People who build their own wood, bead and light metal lathes need a ready-made headstock, because true bearing seats and a good chuck are beyond a home workshop.
We want a design for a belt-driven lathe spindle unit with a self-centring three-jaw chuck, sold assembled.

1. Volume is 600 a year. This is a middle-priced product: cost matters, but not at the expense of true running.
2. We are a small machine works. Forging dies are out of reach, and we can grind only round and flat faces.
3. It bolts to the bed with four M12 bolts, 77 mm apart along the spindle and 128 mm across. The spindle axis must lie 100 mm above the bed, to suit tailstocks.
4. With the jaws opened for a 50 mm bar and turning, it must stay within 300 mm long, 180 mm wide and 200 mm above the bed. Mass: 18 kg at most.
5. Owners must be able to fit other 125 mm chucks with a plain back to DIN 6350: recess 95 x 4 mm, three M8 threads on a 108 mm circle. Removal needs hand tools only and leaves the bearings alone.
6. It grips bar of 3 to 50 mm, and rings of 45 to 110 mm from inside. A 25 mm bar must pass right through.
7. The user tightens with a 10 mm square key, at up to 60 N m. Total grip at standstill must reach 20 kN and hold with the key removed.
8. The motor gives up to 1,100 W through one V belt, section A or SPA. Spindle torque reaches 15 N m, in either direction; top speed is 2,600 rpm. We need two speeds at least 1.5 to 1 apart, changed at standstill.
9. Loads: belt pull 500 N, cutting force 1,000 N at the jaws' ends, feed thrust 500 N toward the headstock.
10. Gripped work should run true within 0.1 mm.
11. Dust and chips are everywhere. Owners must be able to grease the bearings and take up their play without removing the spindle.

# The design

**What loads the spindle**

Torque is the small load. The cut matters more, because the jaws' ends stand 103 mm ahead of the housing. At the spindle's thinnest section near the nose, 41.5 mm outside and 30 mm inside, 1,000 N on a 95 mm lever gives 95 N m. Over a section modulus of 5,100 mm³ that is 19 MPa. So the bar passage and stiffness set the spindle's size. A 30 mm bore clears the 25 mm bar, and 45 mm journals leave a 7.5 mm wall.

The hardest worked pieces are inside the chuck, where 60 N m on a small key becomes tonnes of grip.

**Two tapered bearings, back to back**

Two 32009 tapered roller bearings, 45 x 75 x 20 mm, carry radial load and thrust, and their play can be adjusted out. Their direction matters. With the outer rings' backs toward each other, the lines of load meet the axis about 79 mm apart. Turned round in the same places, they would meet it only 53 mm apart, and the overhung chuck would be held less stiffly. At 79 mm, cut and belt together put at most about 2.8 kN on the front bearing.

The outer rings press against housing shoulders. The front inner ring is pressed against the spindle's collar; the rear one slides. An M45 x 1.5 nut pushes the rear ring forward until the play is gone, and a set screw on a brass pad locks it without marking the thread. Feed thrust goes through collar, front bearing and shoulder into the housing.

**Keeping grease in and dust out**

Rubbing seals would add heat and wear, so each bearing cover has a 60.5 mm bore with two grease grooves around a 60 mm turning part. The front cover also sits under a lip on the chuck flange. Grease from a nipple behind each bearing first fills the hollow between the bearings, then passes through them and pushes the old grease out through the grooves.

**A cast housing**

The housing is a 100 mm barrel on two webs, 16 mm thick at their edges, and a 100 x 160 mm foot, 15 mm thick at its sides. Welded steel is possible, but tube, webs and foot would have to be cut, jigged and welded 600 times a year, then stress relieved and machined all the same. Sand-cast iron gives the shape in one pour. It asks for a parting plane through the axis, 1 degree of draft and rounded web roots. Both bearing seats are ground in one holding, so that they line up.

**A removable chuck flange**

A spindle with its flange in one piece would have one joint fewer. Without forging, it would be turned from 125 mm bar 190 mm long, about 18 kg of steel, most of it lost as chips. A separate C45 flange lets the spindle come from hollow 42CrMo4 bar little larger than its 60 mm collar.

The flange centres on a 46 mm register, pulls up on M45 x 1.5 and seats on the collar. It is tightened to 100 N m, with a pin spanner in its rim and a 36 mm spanner on the spindle's tail. Two dog-point screws in a groove behind the thread stop it running off in reverse. Its other face carries the DIN 6350 spigot.

**Closing three jaws with one key**

A flat spiral, the scroll, moves all three jaws together. Turning it directly with a bar would save the gears. But the chosen gear ratio of 5.11 turns 60 N m at the key into 307 N m at the scroll; by hand on a 300 mm bar that takes 1 kN. So three bevel pinions of 9 teeth drive 46 teeth on the scroll's back, and the key fits any of them.

The spiral's pitch is 6 mm, so a key turn moves the jaws 1.17 mm. One turn at 60 N m puts in 377 J, which without friction would give 321 kN over that travel. Friction leaves 7 to 10 percent of it: an estimated 22 to 33 kN. The same friction holds the jaws when the key is out, as the spiral climbs at only 1.2 to 2 degrees.

The spiral cannot be ground here, so it must not warp. The scroll is 31CrMoV9, milled in the tempered state and nitrided without a quench; only bore and flat faces are ground afterwards. Pinions and jaws are case-hardened 16MnCr5, ground on their guiding faces. Spiral ridge and jaw teeth are 2.9 mm thick with R1.5 roots.

**Two speeds on one belt**

The cast-iron pulley has datum diameters of 90 and 118 mm. With the same steps reversed on the motor, one belt length serves both speeds, which are (118/90)² = 1.72 to 1 apart. An 8 x 7 key, sunk 4 mm, leaves 2 mm of spindle wall. The usual 12 x 8 key for a 42 mm shaft, sunk 5 mm, would leave only 1 mm.

**Bought parts and assembly**

Bearings, screws, key, rivets, grease nipples and the chuck's oiler are bought.

1. Rivet on the name plate and press in the outer bearing rings.
2. Warm the front inner ring, press it on the spindle and enter both from the front. Add the rear ring, covers and nipples.
3. Set the play with the nut and lock it. Fit key, pulley and set screws.
4. Separately, fill the chuck body with scroll, pinions, retaining screws and cover. Wind in jaws 1, 2 and 3 in order, then bolt on the flange.
5. Screw the chuck home and run in the dog points.
6. Grind the jaws' gripping lands under load on this spindle, which removes the errors of all the fits in between.

**Check against the brief**

The thicker spiral, jaw teeth and guide ribs and the stronger bevel teeth called for in the last section are not yet in the model that follows. They hold up the chuck's release.

1. Volume: the processes suit 600 a year. Cost: not costed.
2. Shop limits: met; no forgings, and only round and flat faces are ground.
3. Bed bolts and 100 mm axis height: met; four 13 mm holes stand 77 x 128 mm apart, and the barrel's bore lies 100 mm above the foot's underside.
4. Size: met. Length is 271 mm. Jaws open for 50 mm bar sweep about 161 mm, so the top is about 180 mm above the bed. Mass: met, about 16 kg.
5. Chuck standard: met. Removal: met; back out the dog points and unscrew flange and chuck together. A flat on the barrel also lets the chuck bolts be worked in place, but a bolt backed right out fouls the barrel as the spindle turns. They must be eased about 2 mm at a time, with the chuck drawn forward.
6. Grip range: met with the present spiral; bar from under 3 to 58 mm, rings of 38 to 124 mm. Bar passage: met, 30 mm.
7. Grip of 20 kN and holding: to be tested; the estimate is 22 kN or more. Strength at 60 N m: not met; on a freshly oiled chuck the spiral's root passes its limit, and the bevel teeth exceed their endurance ratings.
8. Speed ratio: met, 1.72, with the reversed motor pulley. Torque both ways: met; the flange is tightened to 100 N m against 15 N m and caught by the dogs. At 2,600 rpm the largest rim runs at 17.4 m/s; balance and bearing warmth are to be tested.
9. Working loads: met in the spindle; 19 MPa from the cut and about as much from tightening the flange, tripled for the groove's corners, stay under 120 MPa, against some 400 MPa that tempered 42CrMo4 bears in reversed bending. Bearings: met; about 3 kN with the thrust, against a dynamic rating near 60 kN. Jaws, already worked hard by the grip: their stress under grip and cut together is still to be worked out, then to be tested. Their guide ribs: not met; the grip of a freshly oiled chuck passes their allowed stress.
10. Running true within 0.1 mm: to be tested.
11. Greasing: the nipples can be reached with everything in place, but how well grease gets through the bearings is to be tested, since the hollow between them fills first. Play: met; the pulley comes off first, the spindle stays in. Dust: to be tested; if fine dust gets through the covers' 0.25 mm gaps, they need a further seal.

**Where the reserve is thin**

The spiral's root has almost none: an estimated 1,320 MPa against a limit of 1,340 at a grip of 7.9 kN a jaw, and a freshly oiled chuck can grip a third harder or more, which would pass that limit: 11 kN a jaw means about 1,840 MPa. Spiral ridge and jaw teeth must become thicker, on a coarser pitch still to be worked out, which costs some grip and range: two teeth of each jaw must still carry a 50 mm bar. The first chucks get a proof test and a search for cracks there. The ribs that guide the jaws are also at their allowed stress and must become thicker, by an amount still to be worked out, which may lengthen the chuck. The bevel teeth exceed endurance ratings at 60 N m, so repeated full tightening limits their life; a larger pinion would not pass through its present seat. This stays open: before release, pinion and seat must be enlarged together, or the teeth strengthened otherwise, and the size of that change is yet to be calculated. The jaws have no outer stop and can be wound right out, which also allows cleaning. At speed a loose jaw would be thrown. A stop could bring the key's whole 22 to 33 kN onto one jaw and break the spiral, so a line cut in both sides of each jaw shows how far out it may stand: it reaches the chuck's rim at a 58 mm bar, with two teeth still in the spiral, and the instructions forbid starting the lathe with the line past the rim. Unbolted, the unit is nose-heavy. It stands, as 10 kg about 70 mm behind the foot's front edge outweigh 6 kg of chuck and flange about 40 mm ahead of it, but some 45 N on the jaws' ends tips it. The instructions have it held until the bed bolts are in.

design.py (build123d, millimetres) builds the pieces and their assembly, and ends with product, the parts list, where each made piece names the folder of its shop programs. Its other words: bodies: what moves as one, the first standing still; joins: how the copies of a body hold; joints: a tree, each at 0 in the pose drawn; stops: copies that meet at the end of a range; couples: gears, screws, belts and cables; order: each copy with the way it comes from, and how far; show: about six seconds of the product at work; stands: false if it is held, hung or bolted down; mounted: what a wall, door or bench holds; comes_out: pulls right out; part_of: the larger machine; yearly: how many are made in a year; spec: the ratings, loads, sizes and flows of such a product.

FILE: design.py
"""Belt-driven lathe headstock with a 125 mm three-jaw scroll chuck."""
from math import acos, atan2, cos, degrees, hypot, pi, radians, sin, tan

from build123d import *


# Housing. Places along the spindle count from the barrel's front face.
CENTRE_HEIGHT, BARREL_D, BARREL_L = 100, 100, 100
FOOT_W, FOOT_T = 160, 15
FOOT_HOLE, FOOT_HOLES = 13, (77, 128)  # for M12 bolts
WEB_T, WEB_W, WEB_SPAN = 16, 86, 73
WEB_EDGE, WEB_ROOT = 2, 4
DRAFT = tan(radians(1))  # webs and foot thicken toward the parting through the axis
FLAT_L, FLAT_R = 20, 45  # lets the chuck bolts pass
CORE_D, SHOULDER_D, SHOULDER_DEPTH, MOUTH_D = 62, 68, 36, 76
NIPPLE_AT, NIPPLE_THREAD, NIPPLE_L, NIPPLE_SEAT = 32, 6, 5.5, (12, 2)  # a grease nipple DIN 71412 A M6 behind each bearing
NIPPLE_DEPTH, GREASE_WAY = 8, 5
NIPPLE_PLACES = [Pos(x, BARREL_D / 2, CENTRE_HEIGHT) * Rot(X=-90) for x in (NIPPLE_AT, BARREL_L - NIPPLE_AT)]
BARREL_ENDS = [Location((0, 0, CENTRE_HEIGHT), (0, -90, 0)), Location((BARREL_L, 0, CENTRE_HEIGHT), (0, 90, 0))]

# Name plate
PLATE_AT, PLATE_W, PLATE_L, PLATE_T, PLATE_HOLE, PLATE_CORNER = 68, 35, 60, 0.5, 2.4, 2
RIVET_D, RIVET_L, RIVET_HEAD, RIVET_SPAN = 2, 5, (3.5, 1.2), 55
PLATE_R = (BARREL_D + PLATE_T) / 2
RIVET_PLACES = [Rot(X=side * degrees(RIVET_SPAN / 2 / PLATE_R)) * Pos(Z=BARREL_D / 2 + PLATE_T) for side in (1, -1)]

# Tapered roller bearings ISO 355 32009, back to back, and their covers
JOURNAL_D, CUP_D, CONE_W, CUP_W, RACE_DS = 45, 75, 20, 15.5, (63, 71)
CONE_AT = 7
SEAT_DEPTH = CONE_AT + CONE_W
CAP_D, CAP_T, CAP_BORE, CAP_SPIGOT = 90, 3, 60.5, (74.9, 6)
CAP_SCREW, CAP_SCREWS, CAP_CIRCLE, CAP_DEPTH, CAP_HOLE, CAP_SINK = 3, 4, 82, 8, 3.4, 6.72  # ISO 10642 M3x10
CAP_ANGLES = [360 * (k + 0.5) / CAP_SCREWS for k in range(CAP_SCREWS)]
CAP_PLACES = [Rot(Z=angle) * Pos(X=CAP_CIRCLE / 2) for angle in CAP_ANGLES]
GREASE_W, GREASE_D, GREASE_AT = 1.5, 63.5, (-4.5, 0)

# Pulley: two grooves to ISO 4183 for a V belt of section SPA or A, 11 wide on datum diameters of 90 and 118
PULLEY_AT, PULLEY_DS, STEP_W = 111, (100, 128), 22.5
DATUM_W, DATUM_DEPTH, GROOVE_DEPTH, GROOVE_SLOPE, GROOVE_EDGE = 11, 5, 16, tan(radians(34 / 2)), 1
RIM = (STEP_W - DATUM_W) / 2 - DATUM_DEPTH * GROOVE_SLOPE
FLANK = GROOVE_DEPTH * GROOVE_SLOPE
SEAT_D, HUB_L, DISH_D = 42, 43, 80
KEY_W, KEY_H, KEY_L, KEY_SUNK, KEYWAY_DEPTH = 8, 7, 28, 4, 3.3
KEY_AT, KEY_POSE = PULLEY_AT + 18, 180
HUB_SCREW, HUB_SCREW_L = 6, 10
HUB_SCREWS = {0: SEAT_D / 2 - KEY_SUNK + KEY_H, 90: SEAT_D / 2}  # angle and radius of the tip: one on the key, one on the seat

# Spindle, flange and nut
FLANGE_AT, FLANGE_T, FLANGE_EDGE = -2, 17, 1.2
FLANGE_HUB, LIP_D, LIP_DEPTH = 4, 91, 2  # the flange's back reaches over the front cover as a labyrinth
COLLAR_D, COLLAR_AT = 60, FLANGE_AT + FLANGE_HUB
BORE, WAIST_D, PILOT_D, PILOT_L = 30, 44, 46, 8
CENTRE_D, LEAD_IN = 32, 1.5  # 60 degree centres to grind on; tapers that start the cones
NOSE_THREAD, NOSE_L, NUT_THREAD, FINE_PITCH, THREAD_EDGE = 45, 24.5, 45, 1.5, 1
RELIEF_W, RELIEF_DEPTH = 3, 1.2  # thread relief
TAIL_FLATS, TAIL_L = 36, 12  # a spanner holds the spindle here while the flange is screwed on or off
NUT_AT, NUT_D, NUT_T = BARREL_L - CONE_AT, COLLAR_D, 17
HOOK_SLOTS, HOOK_W, HOOK_L, HOOK_DEPTH, HOOK_CORNER = 4, 6, 6.5, 2.5, 1.6  # for a hook spanner
NOSE_END, TAIL_END = COLLAR_AT - NOSE_L, PULLEY_AT + 2 * STEP_W + TAIL_L
WAIST, JOURNAL_END = (SEAT_DEPTH + 2, BARREL_L - SEAT_DEPTH - 3), NUT_AT - 1  # short of the nut, so that this loads the bearings
LOCK_THREAD, LOCK_L, PAD_D, PAD_T, NUT_LOCK_ANGLE, NUT_LOCK_Z = 5, 5, 4, 2.5, 225, 12.5  # the nut's set screw on its brass pad
CATCH_L, CATCH_GROOVE_D, CATCH_GROOVE_W = 12, 41.5, 4  # two dog points ISO 4028 M5x12 stand behind the nose thread
CATCH_ANGLES, CATCH_R, CATCH_ACCESS, PIN_HOLE = (75, 255), 34, 5.5, (8, 10)  # their holes also take a pin spanner DIN 1810 B
CATCH_Z = PILOT_L + CATCH_GROOVE_W / 2 - FLANGE_HUB - FLANGE_T

# Chuck body. Heights count from its back face. Plain back to DIN 6350: recess 95 x 4, three M8 on 108.
CHUCK_D, CHUCK_L, CHUCK_EDGE, CHUCK_POSE = 125, 58, 1.5, 44
RECESS_D, RECESS_DEPTH, SPIGOT_H = 95, 4, 3.5
BOLT, BOLT_CIRCLE, BOLT_DEPTH, BOLT_HOLE, BOLT_SINK = 8, 108, 14, 8.4, (13.5, 8.5)
CAVITY_D, CAVITY_TOP, HUB_D, HUB_END, HUB_PLAY = 94, 43, 50, 12, 0.03
OILER_D, OILER_L, OILER_R, OILER_ANGLE, OIL_WAY = 6, 6, 27, 60, 3  # ball oiler DIN 3410 F over hub and spiral
SLOT_W, SLOT_FLOOR, RIB_GAP, RIB = 16, 39, 9, (47, 55)
JAW_ANGLES, PINION_ANGLES = (0, 120, 240), (60, 180, 300)
DOG_THREAD, DOG_L, DOG_D, DOG_POINT, DOG_HEAD, DOG_SLOT = 5, 5, 3.5, 2.5, (6.5, 2.7), (0.8, 1.3)  # DIN 922 M5x5x2.5
DOG_R, DOG_SINK = 54, (7, 3)
COVER_T, COVER_PLAY, SKIRT_D, NOTCH_W, NOTCH_FLOOR = 5, 0.2, 60, 12, 15
SCREW, SCREW_CIRCLE, SCREW_DEPTH, SCREW_HOLE, SCREW_SINK = 4, 41.5, 11, 4.5, (7.5, 4.5)

# Straight bevel gears with stub teeth
MODULE, PINION_TEETH, SCROLL_TEETH, FACE_W = 2, 9, 46, 13
PRESSURE, ADDENDUM, FLANK_DEPTH, SHIFT, BACKLASH = radians(25), 0.85, 0.72, 0.5, 0.2
RATIO = SCROLL_TEETH / PINION_TEETH
CONE_L = MODULE * hypot(PINION_TEETH, SCROLL_TEETH) / 2
TOE = 1 - FACE_W / CONE_L
PINION_GEAR, SCROLL_GEAR = (PINION_TEETH, SCROLL_TEETH, SHIFT), (SCROLL_TEETH, PINION_TEETH, -SHIFT)

# Pinion. Lengths count from the chuck's axis.
PINION_Z, HEAD_D, HEAD, HEAD_EDGE = 21, 25, (49, 62.5), 2
SOCKET, SOCKET_DEPTH, SOCKET_DRILL, SOCKET_SINK, SOCKET_TURN = 10.1, 10, (10.3, 12), (14.5, 120), 27  # for a chuck key of 10 square
NECK_D, STUB_D, STUB_END, STUB_ROOT, DOG_GROOVE_D, DOG_GROOVE_W = 15, 11, 16, 1, 20, 3.8

# Scroll; the spiral's lead angle of 1.2 to 2 degrees locks the jaws on the work
SCROLL_D, SCROLL_BACK, END_PLAY = 92.5, 31, 0.05
SCROLL_TOP = CAVITY_TOP - END_PLAY
PITCH, RIDGE_W, RIDGE_FLOOR, SPIRAL_R, SPIRAL_SWEEP, SPIRAL_ARC = 6, 2.9, 38.5, 27.5, 1020, 60
ROOT_R = 1.5  # ridge and jaw teeth bear on a line, so their roots are fully rounded

# Jaws, for bar of 2 to 50 and rings of 38 to 124 inside; two teeth or more of each carry up to a bar of 58. Lengths count from the gripping land.
GRIP_R, OPEN_R, LAND = 11.5, 25, 3
STEPS_R = 2  # opened so far, the steps are round about the chuck's axis
JAW_L, JAW_SOLE, JAW_TOP, JAW_STEP, JAW_RISERS, JAW_WEB = 55, 43.5, 84, 8.5, (17, 37), 8
SERRATION_W, SERRATION_DEPTH, LAND_SERRATIONS, RISER_SERRATIONS = 1, 0.7, (7, 14, 21), (3, 6)
TOOTH_T, TOOTH_TIP, TOOTH_ROOT, JAW_TEETH, FIRST_TOOTH = 2.9, 40, 44.5, 8, 2.5
TOOTH_RS = (46, 25)  # the hollow flank clears the spiral's largest turn, the round one its smallest
SCROLL_POSE = 360 * (SPIRAL_R + PITCH / 2 - GRIP_R - FIRST_TOOTH) / PITCH % 360
OUT_R = SPIRAL_R - FIRST_TOOTH + PITCH * ((SPIRAL_SWEEP - 180 - JAW_ANGLES[-1]) / 360 - 1)  # further out, jaw 3 has only one tooth in the spiral
LINE_W, LINE_DEPTH = 0.5, 0.3
LINE_AT = CHUCK_D / 2 - OUT_R - LINE_W  # a line in the jaw's sides, which then reaches the chuck's rim

PLAY, SLIP, TIGHT, EDGE = 0.04, 0.02, 0.02, 0.5  # running, sliding and press fits; broken edges
JAW_W, WHEEL_CORNER = SLOT_W - PLAY, 0.2
JAW_GROOVES = (JAW_WEB, PLAY), (SLOT_W - 2 * WHEEL_CORNER, 2 * WHEEL_CORNER)  # guide grooves, their edges relieved for the slot's ground corners
BEVEL = tan(radians(30))
SHUT_R = LAND / 2 * BEVEL
UP = (Align.CENTER, Align.CENTER, Align.MIN)
OUTWARD = (Align.MIN, Align.CENTER, Align.MIN)


def outline(points, plane=Plane.XZ):
    """A face through the corners; on the default plane they are (radius, height) of a turned piece."""
    with BuildSketch(plane) as sketch:
        with BuildLine():
            Polyline(*points, close=True)
        make_face()
    return sketch.sketch


def radial(angle, radius, z):
    """A place on a round piece, with its z pointing away from the axis."""
    return Rot(Z=angle) * Pos(radius, 0, z) * Rot(Y=90)


def housing_casting():
    """Barrel, webs and foot, before any hole."""
    crown, ridge = FOOT_T + DRAFT * FOOT_W / 2, (WEB_T + DRAFT * WEB_W) / 2
    foot = [(-FOOT_W / 2, 0), (FOOT_W / 2, 0), (FOOT_W / 2, FOOT_T), (0, crown), (-FOOT_W / 2, FOOT_T)]
    web = [(ridge, 0), (WEB_T / 2, WEB_W / 2), (-WEB_T / 2, WEB_W / 2)]
    with BuildPart() as casting:
        extrude(outline(foot, Plane.YZ), BARREL_L)
        with Locations((BARREL_L / 2, 0, CENTRE_HEIGHT)):
            Cylinder(BARREL_D / 2, BARREL_L, rotation=(180, 90, 0))
        with BuildSketch():
            with Locations((BARREL_L / 2, 0)), GridLocations(WEB_SPAN, 0, 2, 1):
                add(outline(web + [(-x, -y) for x, y in web], Plane.XY))
            fillet(vertices().filter_by(lambda v: abs(v.Y) > WEB_EDGE), WEB_EDGE)
        extrude(amount=CENTRE_HEIGHT)
        fillet(casting.edges(Select.NEW).filter_by_position(Axis.Z, FOOT_T, CENTRE_HEIGHT), WEB_ROOT)
    return casting.part


def make_housing():
    with BuildPart() as housing:
        add(housing_casting())
        with Locations(*BARREL_ENDS):
            CounterBoreHole(SHOULDER_D / 2, (CUP_D - TIGHT) / 2, SEAT_DEPTH, SHOULDER_DEPTH)
            Hole(CORE_D / 2, BARREL_L / 2)
            Cone(MOUTH_D / 2 - CAP_T * BEVEL, MOUTH_D / 2 + CAP_T * BEVEL, 2 * CAP_T, mode=Mode.SUBTRACT)  # lead-in for the cup
            with Locations(*CAP_PLACES):
                Hole(CAP_SCREW / 2, CAP_DEPTH)
        with Locations(*NIPPLE_PLACES):
            CounterBoreHole(NIPPLE_THREAD / 2, NIPPLE_SEAT[0] / 2, NIPPLE_SEAT[1], NIPPLE_SEAT[1] + NIPPLE_DEPTH)
            Hole(GREASE_WAY / 2, BARREL_D / 2)
        with Locations((0, 0, CENTRE_HEIGHT + FLAT_R)):
            Box(FLAT_L, BARREL_D, BARREL_D, align=OUTWARD, mode=Mode.SUBTRACT)
        with Locations((BARREL_L / 2, 0)), GridLocations(*FOOT_HOLES, 2, 2):
            Hole(FOOT_HOLE / 2)
        with Locations((PLATE_AT, 0, CENTRE_HEIGHT)), Locations(*RIVET_PLACES):
            Hole(RIVET_D / 2, RIVET_L + 1)
    return housing.part


def make_name_plate():
    with BuildPart() as plate:
        with BuildSketch(Plane.XZ.rotated((-degrees(PLATE_L / 2 / PLATE_R), 0, 0))):
            with Locations((0, PLATE_R)):
                Rectangle(PLATE_W, PLATE_T)
        revolve(axis=Axis.X, revolution_arc=degrees(PLATE_L / PLATE_R))
        fillet(plate.edges().sort_by(SortBy.LENGTH)[:4], PLATE_CORNER)
        with Locations(*RIVET_PLACES):
            Hole(PLATE_HOLE / 2, RIVET_L)
    return plate.part


def spindle_steps(stock=0):
    """Diameter, start and end of each step, from nose to tail; stock lies on the ground ones."""
    ends = [(NOSE_THREAD, COLLAR_AT - PILOT_L - CATCH_GROOVE_W), (CATCH_GROOVE_D, COLLAR_AT - PILOT_L),
            (PILOT_D - SLIP + stock, COLLAR_AT), (COLLAR_D, CONE_AT), (JOURNAL_D + TIGHT + stock, WAIST[0]), (WAIST_D, WAIST[1]),
            (JOURNAL_D + stock, JOURNAL_END), (NUT_THREAD - 2 * RELIEF_DEPTH, JOURNAL_END + RELIEF_W), (NUT_THREAD, PULLEY_AT),
            (SEAT_D - SLIP + stock, TAIL_END)]
    return [(d, start, end) for (d, end), start in zip(ends, [NOSE_END] + [end for _, end in ends])]


def make_spindle():
    """The front cone is pressed against the collar; the rear one sits size for size (js5), and the nut draws it along."""
    with BuildPart() as spindle:
        for d, start, end in spindle_steps():
            with Locations((0, 0, start)):
                Cylinder(d / 2, end - start, align=UP)
        for end in NOSE_END, PULLEY_AT, TAIL_END:
            chamfer(spindle.edges().filter_by_position(Axis.Z, end - 0.1, end + 0.1).sort_by(SortBy.RADIUS)[-1], THREAD_EDGE)
        for end in WAIST[0], JOURNAL_END:
            revolve(outline([(WAIST_D / 2, end), (PILOT_D / 2, end), (PILOT_D / 2, end - 2 * LEAD_IN)]), mode=Mode.SUBTRACT)
        with Locations(Location((0, 0, NOSE_END), (180, 0, 0)), (0, 0, TAIL_END)):
            CounterSinkHole(BORE / 2, CENTRE_D / 2, counter_sink_angle=60)
        with Locations((0, 0, TAIL_END - TAIL_L)), PolarLocations(TAIL_FLATS / 2, 2):
            Box(SEAT_D, SEAT_D, TAIL_L, align=OUTWARD, mode=Mode.SUBTRACT)
        with BuildSketch(Plane(radial(0, SEAT_D / 2 - KEY_SUNK, KEY_AT))):
            SlotOverall(KEY_L, KEY_W)
        extrude(amount=KEY_H, mode=Mode.SUBTRACT)
    return spindle.part


def make_bearing_cover():
    """Screwed to the barrel's end; its grooves seal without rubbing, and fresh grease pushes the old out through them."""
    with BuildPart() as cover:
        Cylinder(CAP_D / 2, CAP_T, align=UP)
        with Locations((0, 0, -CAP_SPIGOT[1])):
            Cylinder(CAP_SPIGOT[0] / 2, CAP_SPIGOT[1], align=UP)
        chamfer(cover.edges().sort_by(Axis.Z)[0], EDGE)
        Hole(CAP_BORE / 2)
        with Locations(*[(0, 0, z) for z in GREASE_AT]):
            Cylinder(GREASE_D / 2, GREASE_W, align=UP, mode=Mode.SUBTRACT)
        with Locations((0, 0, CAP_T)), Locations(*CAP_PLACES):
            CounterSinkHole(CAP_HOLE / 2, CAP_SINK / 2, counter_sink_angle=90)
    return cover.part


def make_pulley():
    with BuildPart() as pulley:
        for k, d in enumerate(PULLEY_DS):
            with Locations((0, 0, k * STEP_W)):
                Cylinder(d / 2, STEP_W, align=UP)
            low, high, floor = k * STEP_W + RIM, (k + 1) * STEP_W - RIM, d / 2 - GROOVE_DEPTH
            revolve(outline([(d / 2, low), (floor, low + FLANK), (floor, high - FLANK), (d / 2, high)]), mode=Mode.SUBTRACT)
            mouth = [(d / 2, low - GROOVE_EDGE), (d / 2 - GROOVE_EDGE - (high - low) / 2, (low + high) / 2), (d / 2, high + GROOVE_EDGE)]
            revolve(outline(mouth), mode=Mode.SUBTRACT)
        with Locations((0, 0, 2 * STEP_W)):
            CounterBoreHole(SEAT_D / 2, DISH_D / 2, 2 * STEP_W - HUB_L)
        Box(SEAT_D / 2 + KEYWAY_DEPTH, KEY_W, HUB_L, align=OUTWARD, mode=Mode.SUBTRACT)
        with Locations(*[radial(angle, PULLEY_DS[0] / 2, STEP_W / 2) for angle in HUB_SCREWS]):
            Hole(HUB_SCREW / 2, PULLEY_DS[0] / 2)
    return pulley.part


def make_adjusting_nut():
    """Bears on the rear cone and preloads the bearings; a set screw on a brass pad locks it."""
    with BuildPart() as nut:
        Cylinder(NUT_D / 2, NUT_T, align=UP)
        chamfer(nut.edges().filter_by(GeomType.CIRCLE), EDGE)
        Hole(NUT_THREAD / 2)
        with BuildSketch(Plane.XY.offset(NUT_T)):
            with PolarLocations(NUT_D / 2, HOOK_SLOTS):
                RectangleRounded(2 * HOOK_DEPTH, HOOK_W, HOOK_CORNER)
        extrude(amount=-HOOK_L, mode=Mode.SUBTRACT)
        with Locations(radial(NUT_LOCK_ANGLE, NUT_D / 2, NUT_LOCK_Z)):
            Hole(LOCK_THREAD / 2, NUT_D / 2)
    return nut.part


def make_flange():
    """Screws against the spindle's collar, and two dog points keep it from running off; its spigot centres the chuck (DIN 6350, 125)."""
    with BuildPart() as flange:
        with Locations((0, 0, -FLANGE_T)):
            Cylinder(CHUCK_D / 2, FLANGE_T, align=UP)
        chamfer(flange.edges().sort_by(Axis.Z)[0], FLANGE_EDGE)
        chamfer(flange.edges().sort_by(Axis.Z)[-1], EDGE)
        Cylinder((RECESS_D - SLIP) / 2, SPIGOT_H, align=UP)
        chamfer(flange.edges().sort_by(Axis.Z)[-1], EDGE)
        with Locations(Location((0, 0, -FLANGE_T), (180, 0, 0))):
            Hole(LIP_D / 2, LIP_DEPTH)
            with Locations((0, 0, -LIP_DEPTH)):
                Cylinder(COLLAR_D / 2, LIP_DEPTH + FLANGE_HUB, align=UP)
            with Locations((0, 0, FLANGE_HUB)):
                CounterBoreHole(NOSE_THREAD / 2, PILOT_D / 2, PILOT_L + CATCH_GROOVE_W)
            with PolarLocations(BOLT_CIRCLE / 2, len(JAW_ANGLES)):
                CounterBoreHole(BOLT_HOLE / 2, BOLT_SINK[0] / 2, BOLT_SINK[1])
        with Locations(*[radial(angle, CHUCK_D / 2, CATCH_Z) for angle in CATCH_ANGLES]):
            CounterBoreHole(DOG_THREAD / 2, CATCH_ACCESS / 2, CHUCK_D / 2 - CATCH_R, CHUCK_D / 2)
            with Locations((0, 0, -PIN_HOLE[1])):
                CounterSinkHole(CATCH_ACCESS / 2, PIN_HOLE[0] / 2, PIN_HOLE[1], 118)
    return flange.part


def make_chuck_body():
    hub = (HUB_D - HUB_PLAY) / 2
    with BuildPart() as body:
        revolve(outline([(BORE / 2, HUB_END), (hub, HUB_END), (hub, CAVITY_TOP), (CAVITY_D / 2, CAVITY_TOP),
                         (CAVITY_D / 2, RECESS_DEPTH), (RECESS_D / 2, RECESS_DEPTH), (RECESS_D / 2, 0),
                         (CHUCK_D / 2 - EDGE, 0), (CHUCK_D / 2, EDGE), (CHUCK_D / 2, CHUCK_L - CHUCK_EDGE),
                         (CHUCK_D / 2 - CHUCK_EDGE, CHUCK_L), (BORE / 2, CHUCK_L)]))
        with PolarLocations(0, len(JAW_ANGLES)):  # jaw slots, each with two ribs
            for width, low, high in (SLOT_W, SLOT_FLOOR, RIB[0]), (RIB_GAP, *RIB), (SLOT_W, RIB[1], CHUCK_L):
                with Locations((0, 0, low)):
                    Box(CHUCK_D, width, high - low, align=OUTWARD, mode=Mode.SUBTRACT)
        with Locations(*[radial(angle, CHUCK_D / 2, PINION_Z) for angle in PINION_ANGLES]):
            CounterBoreHole(STUB_D / 2, HEAD_D / 2, HEAD_D, CHUCK_D / 2)
        with PolarLocations(DOG_R, len(PINION_ANGLES), PINION_ANGLES[0]), Locations(Rot(X=180)):
            CounterBoreHole(DOG_THREAD / 2, DOG_SINK[0] / 2, DOG_SINK[1], PINION_Z)
        with PolarLocations(BOLT_CIRCLE / 2, len(JAW_ANGLES)):
            Hole(BOLT / 2, BOLT_DEPTH)
        with Locations((0, 0, HUB_END)), PolarLocations(SCREW_CIRCLE / 2, len(JAW_ANGLES)):
            Hole(SCREW / 2, SCREW_DEPTH)
        with Locations((0, 0, CHUCK_L)), PolarLocations(OILER_R, 1, OILER_ANGLE):
            CounterBoreHole(OIL_WAY / 2, OILER_D / 2, OILER_L + 1, CHUCK_L - SLOT_FLOOR)
    return body.part


def make_chuck_cover():
    """Closes the body; the notched skirt keeps the scroll forward."""
    rim, seat, top = (CAVITY_D - COVER_PLAY) / 2, (HUB_D + COVER_PLAY) / 2, SCROLL_BACK - END_PLAY
    with BuildPart() as cover:
        revolve(outline([(BORE / 2, RECESS_DEPTH), (rim, RECESS_DEPTH), (rim, RECESS_DEPTH + COVER_T), (SKIRT_D / 2, RECESS_DEPTH + COVER_T),
                         (SKIRT_D / 2, top), (seat, top), (seat, HUB_END), (BORE / 2, HUB_END)]))
        with Locations((0, 0, NOTCH_FLOOR)), PolarLocations(0, len(PINION_ANGLES), PINION_ANGLES[0]):
            Box(SKIRT_D, NOTCH_W, top, align=OUTWARD, mode=Mode.SUBTRACT)
        with Locations(Location((0, 0, RECESS_DEPTH), (180, 0, 0))), PolarLocations(SCREW_CIRCLE / 2, len(JAW_ANGLES)):
            CounterBoreHole(SCREW_HOLE / 2, SCREW_SINK[0] / 2, SCREW_SINK[1])
    return cover.part


def heel_plane(teeth, mate, shift):
    """Touches a bevel gear's back cone at the pitch circle, x up the tooth; the apex is the origin."""
    cone = atan2(teeth, mate)
    along = Vector(sin(cone), 0, cos(cone))
    return Plane(along * CONE_L, x_dir=(cos(cone), 0, -sin(cone)), z_dir=along)


def tip_corners(gear):
    """Radius and height of the tooth tips at toe and heel."""
    tip = heel_plane(*gear).from_local_coords((MODULE * (ADDENDUM + gear[2]), 0))
    return [(tip.X * TOE, tip.Z * TOE), (tip.X, tip.Z)]


def gap_section(teeth, mate, shift):
    """The gap between two teeth on the heel plane: involute flanks and a round root."""
    pitch_r = CONE_L * teeth / mate
    base_r = pitch_r * cos(PRESSURE)
    low, high = max(base_r, pitch_r - MODULE * (FLANK_DEPTH - shift)), pitch_r + MODULE * (ADDENDUM + shift + 0.15)
    half = (MODULE * (pi / 4 - shift * tan(PRESSURE)) + BACKLASH / 4) / pitch_r - (tan(PRESSURE) - PRESSURE)
    flank = []
    for k in range(6):
        r = low + (high - low) * k / 5
        turn = half + tan(acos(base_r / r)) - acos(base_r / r)
        flank.append((r * cos(turn) - pitch_r, r * sin(turn)))
    with BuildSketch() as gap:
        with BuildLine():
            left, right = Spline(*flank), Spline(*[(x, -y) for x, y in flank])
            TangentArc(left @ 0, right @ 0, tangent=-(left % 0))
            ThreePointArc(left @ 1, (high - pitch_r, 0), right @ 1)
        make_face()
    return gap.sketch


def tooth_gap(gear):
    """The gap tapers toward the apex, and runs out past toe and heel."""
    with BuildPart() as gap:
        loft([heel_plane(*gear).offset(run) * scale(gap_section(*gear), 1 + run / CONE_L, about=(0, 0, 0), mode=Mode.PRIVATE)
              for run in (-FACE_W - 2, 2)], ruled=True)
    return gap.part


def pinion_outline(stock=0):
    """The turned blank; stock lies on the two ground journals."""
    (toe_r, toe), (heel_r, heel) = tip_corners(PINION_GEAR)
    stub, head = (STUB_D - PLAY + stock) / 2, (HEAD_D - PLAY + stock) / 2
    return [(0, STUB_END), (stub - EDGE - stock / 2, STUB_END), (stub, STUB_END + EDGE + stock / 2), (stub, toe), (toe_r, toe), (heel_r, heel), (NECK_D / 2, heel),
            (NECK_D / 2, HEAD[0]), (head, HEAD[0]), (head, HEAD[1] - HEAD_EDGE - stock / 2), (head - HEAD_EDGE - stock / 2, HEAD[1]), (0, HEAD[1])]


def make_pinion():
    """Runs in the body's wall and hub; a dog-point screw in its groove takes the outward thrust."""
    gap = tooth_gap(PINION_GEAR)
    with BuildPart() as pinion:
        revolve(outline(pinion_outline()))
        fillet(pinion.edges().filter_by(GeomType.CIRCLE).filter_by(lambda e: e.radius < STUB_D / 2).sort_by(Axis.Z)[-1], STUB_ROOT)
        with PolarLocations(0, PINION_TEETH):
            add(gap, mode=Mode.SUBTRACT)
        with BuildSketch(Plane.XZ):
            with Locations((DOG_GROOVE_D / 2, DOG_R)):
                Rectangle(HEAD_D, DOG_GROOVE_W, align=(Align.MIN, Align.CENTER))
        revolve(mode=Mode.SUBTRACT)
        with Locations((0, 0, HEAD[1])):
            CounterSinkHole(SOCKET_DRILL[0] / 2, SOCKET_SINK[0] / 2, SOCKET_DRILL[1], SOCKET_SINK[1])
        with BuildSketch(Plane.XY.offset(HEAD[1])):
            RectangleRounded(SOCKET, SOCKET, EDGE, rotation=SOCKET_TURN)
        extrude(amount=-SOCKET_DEPTH, mode=Mode.SUBTRACT)
    return pinion.part


def spiral(angle, offset=0):
    """A point beside the middle of the scroll's ridge."""
    r = SPIRAL_R + offset + PITCH * angle / 360
    return r * cos(radians(angle)), r * sin(radians(angle))


def spiral_arcs(start, end, offset=0):
    """Start, middle and end of each arc of the spiral."""
    return [[spiral(angle + SPIRAL_ARC * k / 2, offset) for k in range(3)] for angle in range(start, end, SPIRAL_ARC)]


def ridge_section():
    with BuildSketch() as ridge:
        with BuildLine():
            for side, end in (1, 0), (-1, SPIRAL_SWEEP):
                for points in spiral_arcs(0, SPIRAL_SWEEP, side * RIDGE_W / 2):
                    ThreePointArc(*points)
                SagittaArc(spiral(end, side * RIDGE_W / 2), spiral(end, -side * RIDGE_W / 2), RIDGE_W / 2)
        make_face()
    return ridge.sketch


def scroll_back():
    """The back of the turned blank, from the skirt's land to the rim."""
    (toe_r, toe), (heel_r, heel) = tip_corners(SCROLL_GEAR)
    return [(toe_r, SCROLL_BACK), (toe_r, PINION_Z + toe), (SCROLL_D / 2, PINION_Z + heel * SCROLL_D / 2 / heel_r)]


def make_scroll():
    gap = tooth_gap(SCROLL_GEAR)
    with BuildPart() as scroll:
        Cylinder(CHUCK_D / 2, RIDGE_FLOOR, align=UP)
        extrude(Pos(Z=RIDGE_FLOOR) * ridge_section(), SCROLL_TOP - RIDGE_FLOOR)
        fillet([e for e in scroll.edges().filter_by_position(Axis.Z, RIDGE_FLOOR - 0.1, RIDGE_FLOOR + 0.1) if not e.is_closed], ROOT_R)
        revolve(outline([(0, SCROLL_BACK), *scroll_back(), (SCROLL_D / 2, CHUCK_L), (0, CHUCK_L)]), mode=Mode.INTERSECT)
        Hole(HUB_D / 2, CHUCK_L)
        with Locations((0, 0, PINION_Z)), PolarLocations(0, SCROLL_TEETH):
            add(gap, mode=Mode.SUBTRACT)
    return scroll.part


def jaw_plan(stock=0):
    """The nose is bevelled to 120 degrees; stock lies on the land and both sides."""
    side, land = JAW_W / 2 + stock, LAND / 2 - stock / BEVEL
    bevel = (side - LAND / 2) * BEVEL
    return [(-stock, -land), (-stock, land), (bevel, side), (JAW_L, side), (JAW_L, -side), (bevel, -side)]


def jaw_teeth(number):
    """The middle of each tooth: every jaw stands a third of a pitch further along the spiral."""
    first = FIRST_TOOTH + PITCH * JAW_ANGLES[number - 1] / 360
    return [(first + k * PITCH, PITCH / (2 * pi)) for k in range(JAW_TEETH)]


def make_jaw(number):
    last, aside = jaw_teeth(number)[-1]
    with BuildSketch() as tooth:
        with Locations((TOOTH_T / 2 - TOOTH_RS[1], 0)):
            Circle(TOOTH_RS[1])
        with Locations((-TOOTH_T / 2 - TOOTH_RS[0], 0)):
            Circle(TOOTH_RS[0], mode=Mode.SUBTRACT)
        Rectangle(2 * PITCH, SLOT_W + PITCH, mode=Mode.INTERSECT)
    with BuildPart() as jaw:
        with Locations((-PITCH, 0, TOOTH_ROOT)):
            Box(JAW_L + 3 * PITCH, 2 * SLOT_W, JAW_TOP - TOOTH_ROOT, align=OUTWARD)
        with BuildSketch(Plane.XY.offset(TOOTH_TIP)):
            with Locations((last + PITCH - TOOTH_T / 2, aside)):  # the tail begins where a further tooth would
                Rectangle(3 * PITCH, SLOT_W + PITCH)
                Circle(TOOTH_RS[0], align=(Align.MAX, Align.CENTER), mode=Mode.SUBTRACT)
            with Locations(*jaw_teeth(number)):
                add(tooth.sketch)
        extrude(amount=TOOTH_ROOT - TOOTH_TIP)
        fillet([edge for root in jaw.faces().filter_by(Plane.XY).sort_by(Axis.Z)[-2].inner_wires() for edge in root.edges()], ROOT_R)
        with Locations((last + PITCH / 2, 0)):
            Box(JAW_L, 2 * SLOT_W, JAW_SOLE, align=OUTWARD, mode=Mode.SUBTRACT)
        extrude(outline(jaw_plan(), Plane.XY), JAW_TOP, mode=Mode.INTERSECT)
        for web, play in JAW_GROOVES:
            with Locations((0, 0, RIB[0] - play / 2)), GridLocations(0, web + SLOT_W, 1, 2):
                Box(JAW_L, SLOT_W, RIB[1] - RIB[0] + play, align=OUTWARD, mode=Mode.SUBTRACT)
        with Locations(*[(0, 0, JAW_TOP - drop) for drop in LAND_SERRATIONS]):
            Box(SERRATION_DEPTH, SLOT_W, SERRATION_W, align=OUTWARD, mode=Mode.SUBTRACT)
        for k, riser in enumerate(JAW_RISERS):  # round, serrated steps that grip inside a ring
            with BuildSketch(Plane.XZ):
                with Locations((riser, JAW_TOP - k * JAW_STEP)):
                    Rectangle(JAW_L, JAW_STEP, align=(Align.MIN, Align.MAX))
                    with Locations(*[(-SERRATION_DEPTH, -drop) for drop in RISER_SERRATIONS]):
                        Rectangle(JAW_STEP, SERRATION_W, align=Align.MIN)
            revolve(axis=Axis((-STEPS_R, 0, 0), (0, 0, 1)), mode=Mode.SUBTRACT)
        with Locations((LINE_AT, 0, CHUCK_L)), GridLocations(0, JAW_W, 1, 2):
            Box(LINE_W, 2 * LINE_DEPTH, JAW_TOP - CHUCK_L, align=OUTWARD, mode=Mode.SUBTRACT)
    return jaw.part


def make_bearing_cup():
    with BuildPart() as cup:
        revolve(outline([(RACE_DS[1] / 2, CONE_W - CUP_W), (CUP_D / 2, CONE_W - CUP_W), (CUP_D / 2, CONE_W), (RACE_DS[0] / 2, CONE_W)]))
    return cup.part


def make_bearing_cone():
    small, large = ((d - 0.1) / 2 for d in RACE_DS)
    with BuildPart() as cone:
        revolve(outline([(JOURNAL_D / 2, 0), (COLLAR_D / 2, 0), (large, CONE_W - CUP_W), (small, CONE_W), (JOURNAL_D / 2, CONE_W)]))
    return cone.part


def make_key():
    with BuildPart() as key:
        with BuildSketch():
            SlotOverall(KEY_L, KEY_W)
        extrude(amount=KEY_H)
    return key.part


def make_pad():
    with BuildPart() as pad:
        Cylinder(PAD_D / 2, PAD_T, align=UP)
    return pad.part


def make_retaining_screw():
    """Its head is tightened on the body, which locks it with the dog clear of the groove's floor."""
    with BuildPart() as screw:
        Cylinder(DOG_HEAD[0] / 2, DOG_HEAD[1], align=UP)
        for d, length in (DOG_THREAD, DOG_L), (DOG_D, DOG_L + DOG_POINT):
            with Locations((0, 0, -length)):
                Cylinder(d / 2, length, align=UP)
        with Locations((0, 0, DOG_HEAD[1] - DOG_SLOT[1])):
            Box(2 * DOG_HEAD[0], *DOG_SLOT, align=UP, mode=Mode.SUBTRACT)
    return screw.part


def make_screw(d, length, hexagon, head=0):
    """A socket screw, with a cap head of that diameter or none."""
    with BuildPart() as screw:
        with Locations((0, 0, -length)):
            Cylinder(d / 2, length, align=UP)
        chamfer(screw.edges().sort_by(Axis.Z)[0], d / 10)
        if head:
            Cylinder(head / 2, d, align=UP)
        with BuildSketch(screw.faces().sort_by(Axis.Z)[-1]):
            RegularPolygon(hexagon / 2, 6, major_radius=False)
        extrude(amount=-d / 2, mode=Mode.SUBTRACT)
    return screw.part


def make_catch_screw():
    with BuildPart() as screw:
        add(make_screw(DOG_THREAD, CATCH_L - DOG_POINT, 2.5))
        with Locations((0, 0, -CATCH_L)):
            Cylinder(DOG_D / 2, DOG_POINT, align=UP)
    return screw.part


def make_countersunk_screw():
    with BuildPart() as screw:
        add(make_screw(CAP_SCREW, 10, 2))
        revolve(outline([(CAP_SCREW / 2, 0), (CAP_SINK / 2, 0), (CAP_SCREW / 2, (CAP_SCREW - CAP_SINK) / 2)]))
    return screw.part


def make_nipple():
    with BuildPart() as nipple:
        revolve(outline([(1, -NIPPLE_L), (NIPPLE_THREAD / 2, -NIPPLE_L), (NIPPLE_THREAD / 2, 3), (2, 5.5), (3.25, 7), (3.25, 8), (2, 10), (1, 10)]))
        with BuildSketch():
            RegularPolygon(3.5, 6, major_radius=False)
        extrude(amount=3)
    return nipple.part


def make_oiler():
    with BuildPart() as oiler:
        with Locations((0, 0, -OILER_L)):
            Cylinder(OILER_D / 2 + TIGHT, OILER_L, align=UP)
        Hole(OIL_WAY / 2, 1)
        with Locations((0, 0, -2)):
            Sphere(1.7)
    return oiler.part


def make_rivet():
    with BuildPart() as rivet:
        Cylinder(RIVET_HEAD[0] / 2, RIVET_HEAD[1], align=UP)
        fillet(rivet.edges().sort_by(Axis.Z)[-1], 1.1)
        with Locations((0, 0, -RIVET_L)):
            Cylinder(RIVET_D / 2, RIVET_L, align=UP)
    return rivet.part


def on_axis(x):
    """A place on the spindle, with its z toward the pulley and its x up."""
    return Plane((x, 0, CENTRE_HEIGHT), x_dir=(0, 0, 1), z_dir=(1, 0, 0)).location


FLIP = Rot(X=180)
CHUCK = on_axis(FLANGE_AT - FLANGE_T) * Rot(Z=90 - CHUCK_POSE) * FLIP
PLATE = Pos(PLATE_AT, 0, CENTRE_HEIGHT)
IN_MESH = {a: (RATIO * (a - SCROLL_POSE) + 180 + 180 / PINION_TEETH) % (360 / PINION_TEETH) for a in PINION_ANGLES}
BEARINGS = (on_axis(CONE_AT), on_axis(NUT_AT) * FLIP)
SPINDLE = on_axis(0) * Rot(Z=KEY_POSE)
LOCK = on_axis(NUT_AT) * radial(NUT_LOCK_ANGLE, NUT_THREAD / 2, NUT_LOCK_Z)
HUB_LOCKS = [SPINDLE * radial(angle, tip + HUB_SCREW_L, PULLEY_AT + STEP_W / 2) for angle, tip in HUB_SCREWS.items()]
CATCHES = [CHUCK * radial(angle, CATCH_GROOVE_D / 2 + CATCH_L, CATCH_Z) for angle in CATCH_ANGLES]

if __name__ == "__main__":
    cup, cone, bearing_cover, pinion, rivet = make_bearing_cup(), make_bearing_cone(), make_bearing_cover(), make_pinion(), make_rivet()
    bolt, cover_screw = make_screw(BOLT, 20, 6, head=13), make_screw(SCREW, 12, 3, head=7)
    hub_screw, dog_screw, catch_screw = make_screw(HUB_SCREW, HUB_SCREW_L, 3), make_retaining_screw(), make_catch_screw()
    cap_screw, nipple = make_countersunk_screw(), make_nipple()
    assembly = Compound(children=[
        Location() * make_housing(),  # Housing-1
        PLATE * make_name_plate(),  # Name plate-1
        *[PLATE * place * rivet for place in RIVET_PLACES],  # Drive rivet
        *[place * cup for place in BEARINGS],  # Bearing outer ring
        *[place * cone for place in BEARINGS],  # Bearing inner ring
        *[end * bearing_cover for end in BARREL_ENDS],  # Bearing cover
        *[end * place * Pos(Z=CAP_T) * cap_screw for end in BARREL_ENDS for place in CAP_PLACES],  # Bearing cover screw
        *[place * Pos(Z=-NIPPLE_SEAT[1]) * nipple for place in NIPPLE_PLACES],  # Grease nipple
        SPINDLE * make_spindle(),  # Spindle-1
        on_axis(NUT_AT) * make_adjusting_nut(),  # Adjusting nut-1
        LOCK * make_pad(),  # Pad-1
        LOCK * Pos(Z=PAD_T + LOCK_L) * make_screw(LOCK_THREAD, LOCK_L, 2.5),  # Set screw-1
        SPINDLE * radial(0, SEAT_D / 2 - KEY_SUNK, KEY_AT) * make_key(),  # Parallel key-1
        SPINDLE * Pos(Z=PULLEY_AT) * make_pulley(),  # Pulley-1
        *[place * hub_screw for place in HUB_LOCKS],  # Pulley set screw
        *[place * catch_screw for place in CATCHES],  # Flange set screw
        CHUCK * make_flange(),  # Flange-1
        *[CHUCK * Rot(Z=a) * Pos(BOLT_CIRCLE / 2, 0, BOLT_SINK[1] - FLANGE_T) * FLIP * bolt for a in JAW_ANGLES],  # Chuck bolt
        CHUCK * make_chuck_body(),  # Chuck body-1
        CHUCK * Rot(Z=OILER_ANGLE) * Pos(OILER_R, 0, CHUCK_L) * make_oiler(),  # Oiler-1
        CHUCK * Rot(Z=SCROLL_POSE) * make_scroll(),  # Scroll-1
        *[CHUCK * radial(a, 0, PINION_Z) * Rot(Z=turn) * pinion for a, turn in IN_MESH.items()],  # Pinion
        *[CHUCK * Rot(Z=a) * Pos(DOG_R, 0, DOG_SINK[1]) * FLIP * dog_screw for a in PINION_ANGLES],  # Retaining screw
        CHUCK * make_chuck_cover(),  # Chuck cover-1
        *[CHUCK * Rot(Z=a) * Pos(SCREW_CIRCLE / 2, 0, RECESS_DEPTH + SCREW_SINK[1]) * FLIP * cover_screw for a in JAW_ANGLES],  # Cover screw
        CHUCK * Rot(Z=JAW_ANGLES[0]) * Pos(X=GRIP_R) * make_jaw(1),  # Jaw 1-1
        CHUCK * Rot(Z=JAW_ANGLES[1]) * Pos(X=GRIP_R) * make_jaw(2),  # Jaw 2-1
        CHUCK * Rot(Z=JAW_ANGLES[2]) * Pos(X=GRIP_R) * make_jaw(3),  # Jaw 3-1
    ])


def way(place):
    return list(place.z_axis.direction)


def copies(name, count):
    return [f"{name}-{k + 1}" for k in range(count)]


def made(folder, material, finish, *threads):
    return {"folder": folder, "material": material, "finish": finish, "threads": list(threads)}


def thread(male, d, start, end, pitch=FINE_PITCH):
    return {"male": male, "d": d, "pitch": pitch, "from": [0, 0, start], "to": [0, 0, end]}


FRONT, REAR = [-1, 0, 0], [1, 0, 0]
NITRIDING_STEEL = "nitriding steel 31CrMoV9"  # the spiral is cut to size and hardened without a quench, in place of grinding
JAWS = {k + 1: CHUCK * radial(a, GRIP_R, sum(RIB) / 2) for k, a in enumerate(JAW_ANGLES)}
PINIONS = {k + 1: CHUCK * radial(a, DOG_R, PINION_Z) for k, a in enumerate(PINION_ANGLES)}
FREE_R = SPIRAL_R + PITCH * (SPIRAL_SWEEP - 180) / 360 - jaw_teeth(3)[0][0]  # no outer stop: here the spiral lets jaw 3 go, then 2 and 1
STROKE, KEY_TURN = [SHUT_R - GRIP_R, FREE_R - GRIP_R], 360 / PITCH * RATIO
KEY_RANGE = [travel * KEY_TURN for travel in STROKE]  # once the jaws are out, key and scroll turn on without end
BEARING = {"bought": "tapered roller bearing 32009, 45 x 75 x 20", "material": "bearing steel 100Cr6", "finish": "steel"}

product = {
    "name": "Lathe headstock with 125 mm three-jaw chuck",
    "yearly": 600,
    "pieces": {
        "Housing": made("housing", "cast iron", "#2a9d78 paint"),
        "Name plate": made("name_plate", "aluminium 1050-H14", "aluminium"),
        "Spindle": made("spindle", "alloy steel 42CrMo4", "steel", thread(True, *spindle_steps()[0]), thread(True, *spindle_steps()[-2])),
        "Bearing cover": made("bearing_cover", "mild steel S235", "blackened steel"),
        "Pulley": made("pulley", "cast iron", "#0b559c paint"),
        "Adjusting nut": made("adjusting_nut", "steel C45", "blackened steel", thread(False, NUT_THREAD, 0, NUT_T)),
        "Pad": made("pad", "brass C360", "brass"),
        "Flange": made("flange", "steel C45", "blackened steel", thread(False, NOSE_THREAD, CATCH_Z + CATCH_GROOVE_W / 2, SPIGOT_H)),
        "Chuck body": made("chuck_body", "steel C45", "steel"),
        "Scroll": made("scroll", NITRIDING_STEEL, "steel"),
        "Pinion": made("pinion", "case-hardening steel 16MnCr5", "steel"),
        "Chuck cover": made("chuck_cover", "cast iron", "cast iron"),
        **{f"Jaw {n}": made(f"jaw_{n}", "case-hardening steel 16MnCr5", "steel") for n in JAWS},
        "Bearing outer ring": BEARING,
        "Bearing inner ring": BEARING,
        "Parallel key": {"bought": "parallel key DIN 6885 A 8x7x28", "material": "steel C45", "finish": "steel"},
        "Drive rivet": {"bought": "round head grooved pin ISO 8746 2x5", "material": "steel", "finish": "zinc steel"},
        "Retaining screw": {"bought": "slotted pan head screw with dog point DIN 922 M5x5x2.5", "material": "steel", "finish": "blackened steel",
                            "threads": [thread(True, DOG_THREAD, 0, -DOG_L, 0.8)]},
        "Flange set screw": {"bought": "socket set screw with dog point ISO 4028 M5x12", "material": "steel", "finish": "blackened steel",
                             "threads": [thread(True, DOG_THREAD, 0, DOG_POINT - CATCH_L, 0.8)]},
        "Grease nipple": {"bought": "grease nipple DIN 71412 A M6x1", "material": "steel", "finish": "zinc steel",
                          "threads": [thread(True, NIPPLE_THREAD, 0, -NIPPLE_L, 1)]},
        "Oiler": {"bought": "press-in ball oiler DIN 3410 F 6", "material": "brass", "finish": "brass"},
        "Set screw": {"bought": "ISO4026 M5x5"},
        "Pulley set screw": {"bought": "ISO4026 M6x10"},
        "Bearing cover screw": {"bought": "ISO10642 M3x10"},
        "Chuck bolt": {"bought": "ISO4762 M8x20"},
        "Cover screw": {"bought": "ISO4762 M4x12"},
    },
    "bodies": {
        "frame": ["Housing-1"],
        "spindle": ["Spindle-1", "Parallel key-1", "Pulley-1", "Adjusting nut-1", "Flange-1", "Chuck body-1", "Chuck cover-1",
                    "Pad-1", "Set screw-1", "Oiler-1", *copies("Bearing inner ring", 2), *copies("Pulley set screw", 2), *copies("Flange set screw", 2),
                    *copies("Chuck bolt", 3), *copies("Retaining screw", 3), *copies("Cover screw", 3)],
        "scroll": ["Scroll-1"],
        **{f"pinion {n}": [f"Pinion-{n}"] for n in PINIONS},
        **{f"jaw {n}": [f"Jaw {n}-1"] for n in JAWS},
    },
    "joins": [[copy, "Housing-1", "press"] for name in ("Bearing outer ring", "Drive rivet") for copy in copies(name, 2)]
    + [["Bearing inner ring-1", "Spindle-1", "press"], ["Oiler-1", "Chuck body-1", "press"]],
    "joints": [
        {"name": "spindle", "type": "hinge", "on": "frame", "moves": "spindle", "at": [BARREL_L / 2, 0, CENTRE_HEIGHT], "axis": FRONT},
        *[{"name": f"pinion {n}", "type": "hinge", "on": "spindle", "moves": f"pinion {n}", "at": list(place.position), "axis": way(place),
           "range": KEY_RANGE} for n, place in PINIONS.items()],
        {"name": "scroll", "type": "hinge", "on": "spindle", "moves": "scroll", "at": list((CHUCK * Pos(Z=SCROLL_BACK)).position), "axis": FRONT,
         "range": sorted(-turn / RATIO for turn in KEY_RANGE)},
        *[{"name": f"jaw {n}", "type": "slide", "on": "spindle", "moves": f"jaw {n}", "at": list(place.position), "axis": way(place),
           "range": STROKE, "comes_out": True} for n, place in JAWS.items()],
    ],
    "stops": [{"joint": "pinion 1", "at": KEY_RANGE[0], "between": ["Jaw 1-1", "Jaw 2-1"]}],
    "couples": [
        {"follows": "scroll", "drive": "pinion 1", "ratio": -1 / RATIO, "between": ["Scroll-1", "Pinion-1"]},
        *[{"follows": f"pinion {n}", "drive": "scroll", "ratio": -RATIO, "between": [f"Pinion-{n}", "Scroll-1"]} for n in (2, 3)],
        *[{"follows": f"jaw {n}", "drive": "scroll", "ratio": -PITCH / 360, "between": [f"Jaw {n}-1", "Scroll-1"]} for n in JAWS],
    ],
    "order": [
        {"put": ["Housing-1"]},
        {"put": ["Name plate-1"], "from": [0, 0, 1], "travel": 20},
        *[{"put": [f"Drive rivet-{k + 1}"], "from": way(place), "travel": 15} for k, place in enumerate(RIVET_PLACES)],
        {"put": ["Bearing outer ring-1"], "from": FRONT, "travel": 40},
        {"put": ["Bearing outer ring-2"], "from": REAR, "travel": 40},
        {"group": "shaft", "steps": [{"put": ["Spindle-1"]}, {"put": ["Bearing inner ring-1"], "from": REAR, "travel": 170}]},  # warmed to 100 C
        {"put": ["@shaft"], "from": FRONT, "travel": 180},
        {"put": ["Bearing inner ring-2"], "from": REAR, "travel": 100},
        {"put": ["Bearing cover-1"], "from": FRONT, "travel": 40},
        {"put": ["Bearing cover-2"], "from": REAR, "travel": 80},
        {"put": copies("Bearing cover screw", 2 * CAP_SCREWS)[:CAP_SCREWS], "from": FRONT, "travel": 40},
        {"put": copies("Bearing cover screw", 2 * CAP_SCREWS)[CAP_SCREWS:], "from": REAR, "travel": 80},
        {"put": copies("Grease nipple", 2), "from": [0, 1, 0], "travel": 40},
        {"put": ["Adjusting nut-1"], "from": REAR, "travel": 80},
        *[{"put": [copy], "from": way(LOCK), "travel": 50} for copy in ("Pad-1", "Set screw-1")],
        {"put": ["Parallel key-1"], "from": list(SPINDLE.x_axis.direction), "travel": 40},
        {"put": ["Pulley-1"], "from": REAR, "travel": 60},
        *[{"put": [f"Pulley set screw-{k + 1}"], "from": way(place), "travel": 50} for k, place in enumerate(HUB_LOCKS)],
        {"group": "chuck", "steps": [
            {"put": ["Chuck body-1"]},
            {"put": ["Oiler-1"], "from": FRONT, "travel": 15},
            *[{"put": [f"Jaw {n}-1"], "from": way(place), "travel": 60} for n, place in JAWS.items()],
            {"put": ["Scroll-1"], "from": REAR, "travel": 50},
            *[{"put": [f"Pinion-{n}"], "from": way(place), "travel": 55} for n, place in PINIONS.items()],
            {"put": copies("Retaining screw", 3), "from": REAR, "travel": 20},
            {"put": ["Chuck cover-1"], "from": REAR, "travel": 40},
            {"put": copies("Cover screw", 3), "from": REAR, "travel": 30},
            {"put": ["Flange-1"], "from": REAR, "travel": 20},
            {"put": copies("Chuck bolt", 3), "from": REAR, "travel": 35}]},
        {"put": ["@chuck"], "from": FRONT, "travel": 40},  # screwed home with 100 N m, pin spanner against the tail's flats
        *[{"put": [f"Flange set screw-{k + 1}"], "from": way(place), "travel": 50} for k, place in enumerate(CATCHES)],
        # last, the jaws' lands are ground as a set, under load, in this chuck on this spindle
    ],
    "show": [{"move": {"pinion 1": (OPEN_R - GRIP_R) * KEY_TURN}, "seconds": 1.5}, {"move": {"pinion 1": -2160}, "seconds": 2},
             {"move": {"spindle": 1080}, "seconds": 3, "steady": True}],
    "stands": False,
    "mounted": ["Housing-1"],
    "part_of": "lathe",
    "spec": {
        "size": [271, 160, 164], "grams": 16000, "rpm": 2600,
        "mates": [["Chuck body-1", "plain chuck 125"], ["Flange-1", "back plate 125"], ["Spindle-1", "M45x1.5"], ["Pulley-1", "V pulley SPA"]],
        "work": [{"drive": "pinion 1", "by": "hand", "out": "jaw 1", "travel": 23.5, "newtons": 7900, "rated": 60000}],  # bar of 3 to 50; by the key
        "loads": [{"joint": "spindle", "newton_metres": 15}, {"joint": "pinion 1", "newton_metres": 60},  # motor; chuck key
                  {"on": "Pulley-1", "newtons": 500, "way": [0, 1, 0]},  # belt
                  {"on": "Chuck body-1", "newtons": 1000, "way": [0, 0, 1]},  # cut and feed come through work and jaws
                  {"on": "Chuck body-1", "newtons": 500, "way": REAR}],
    },
}
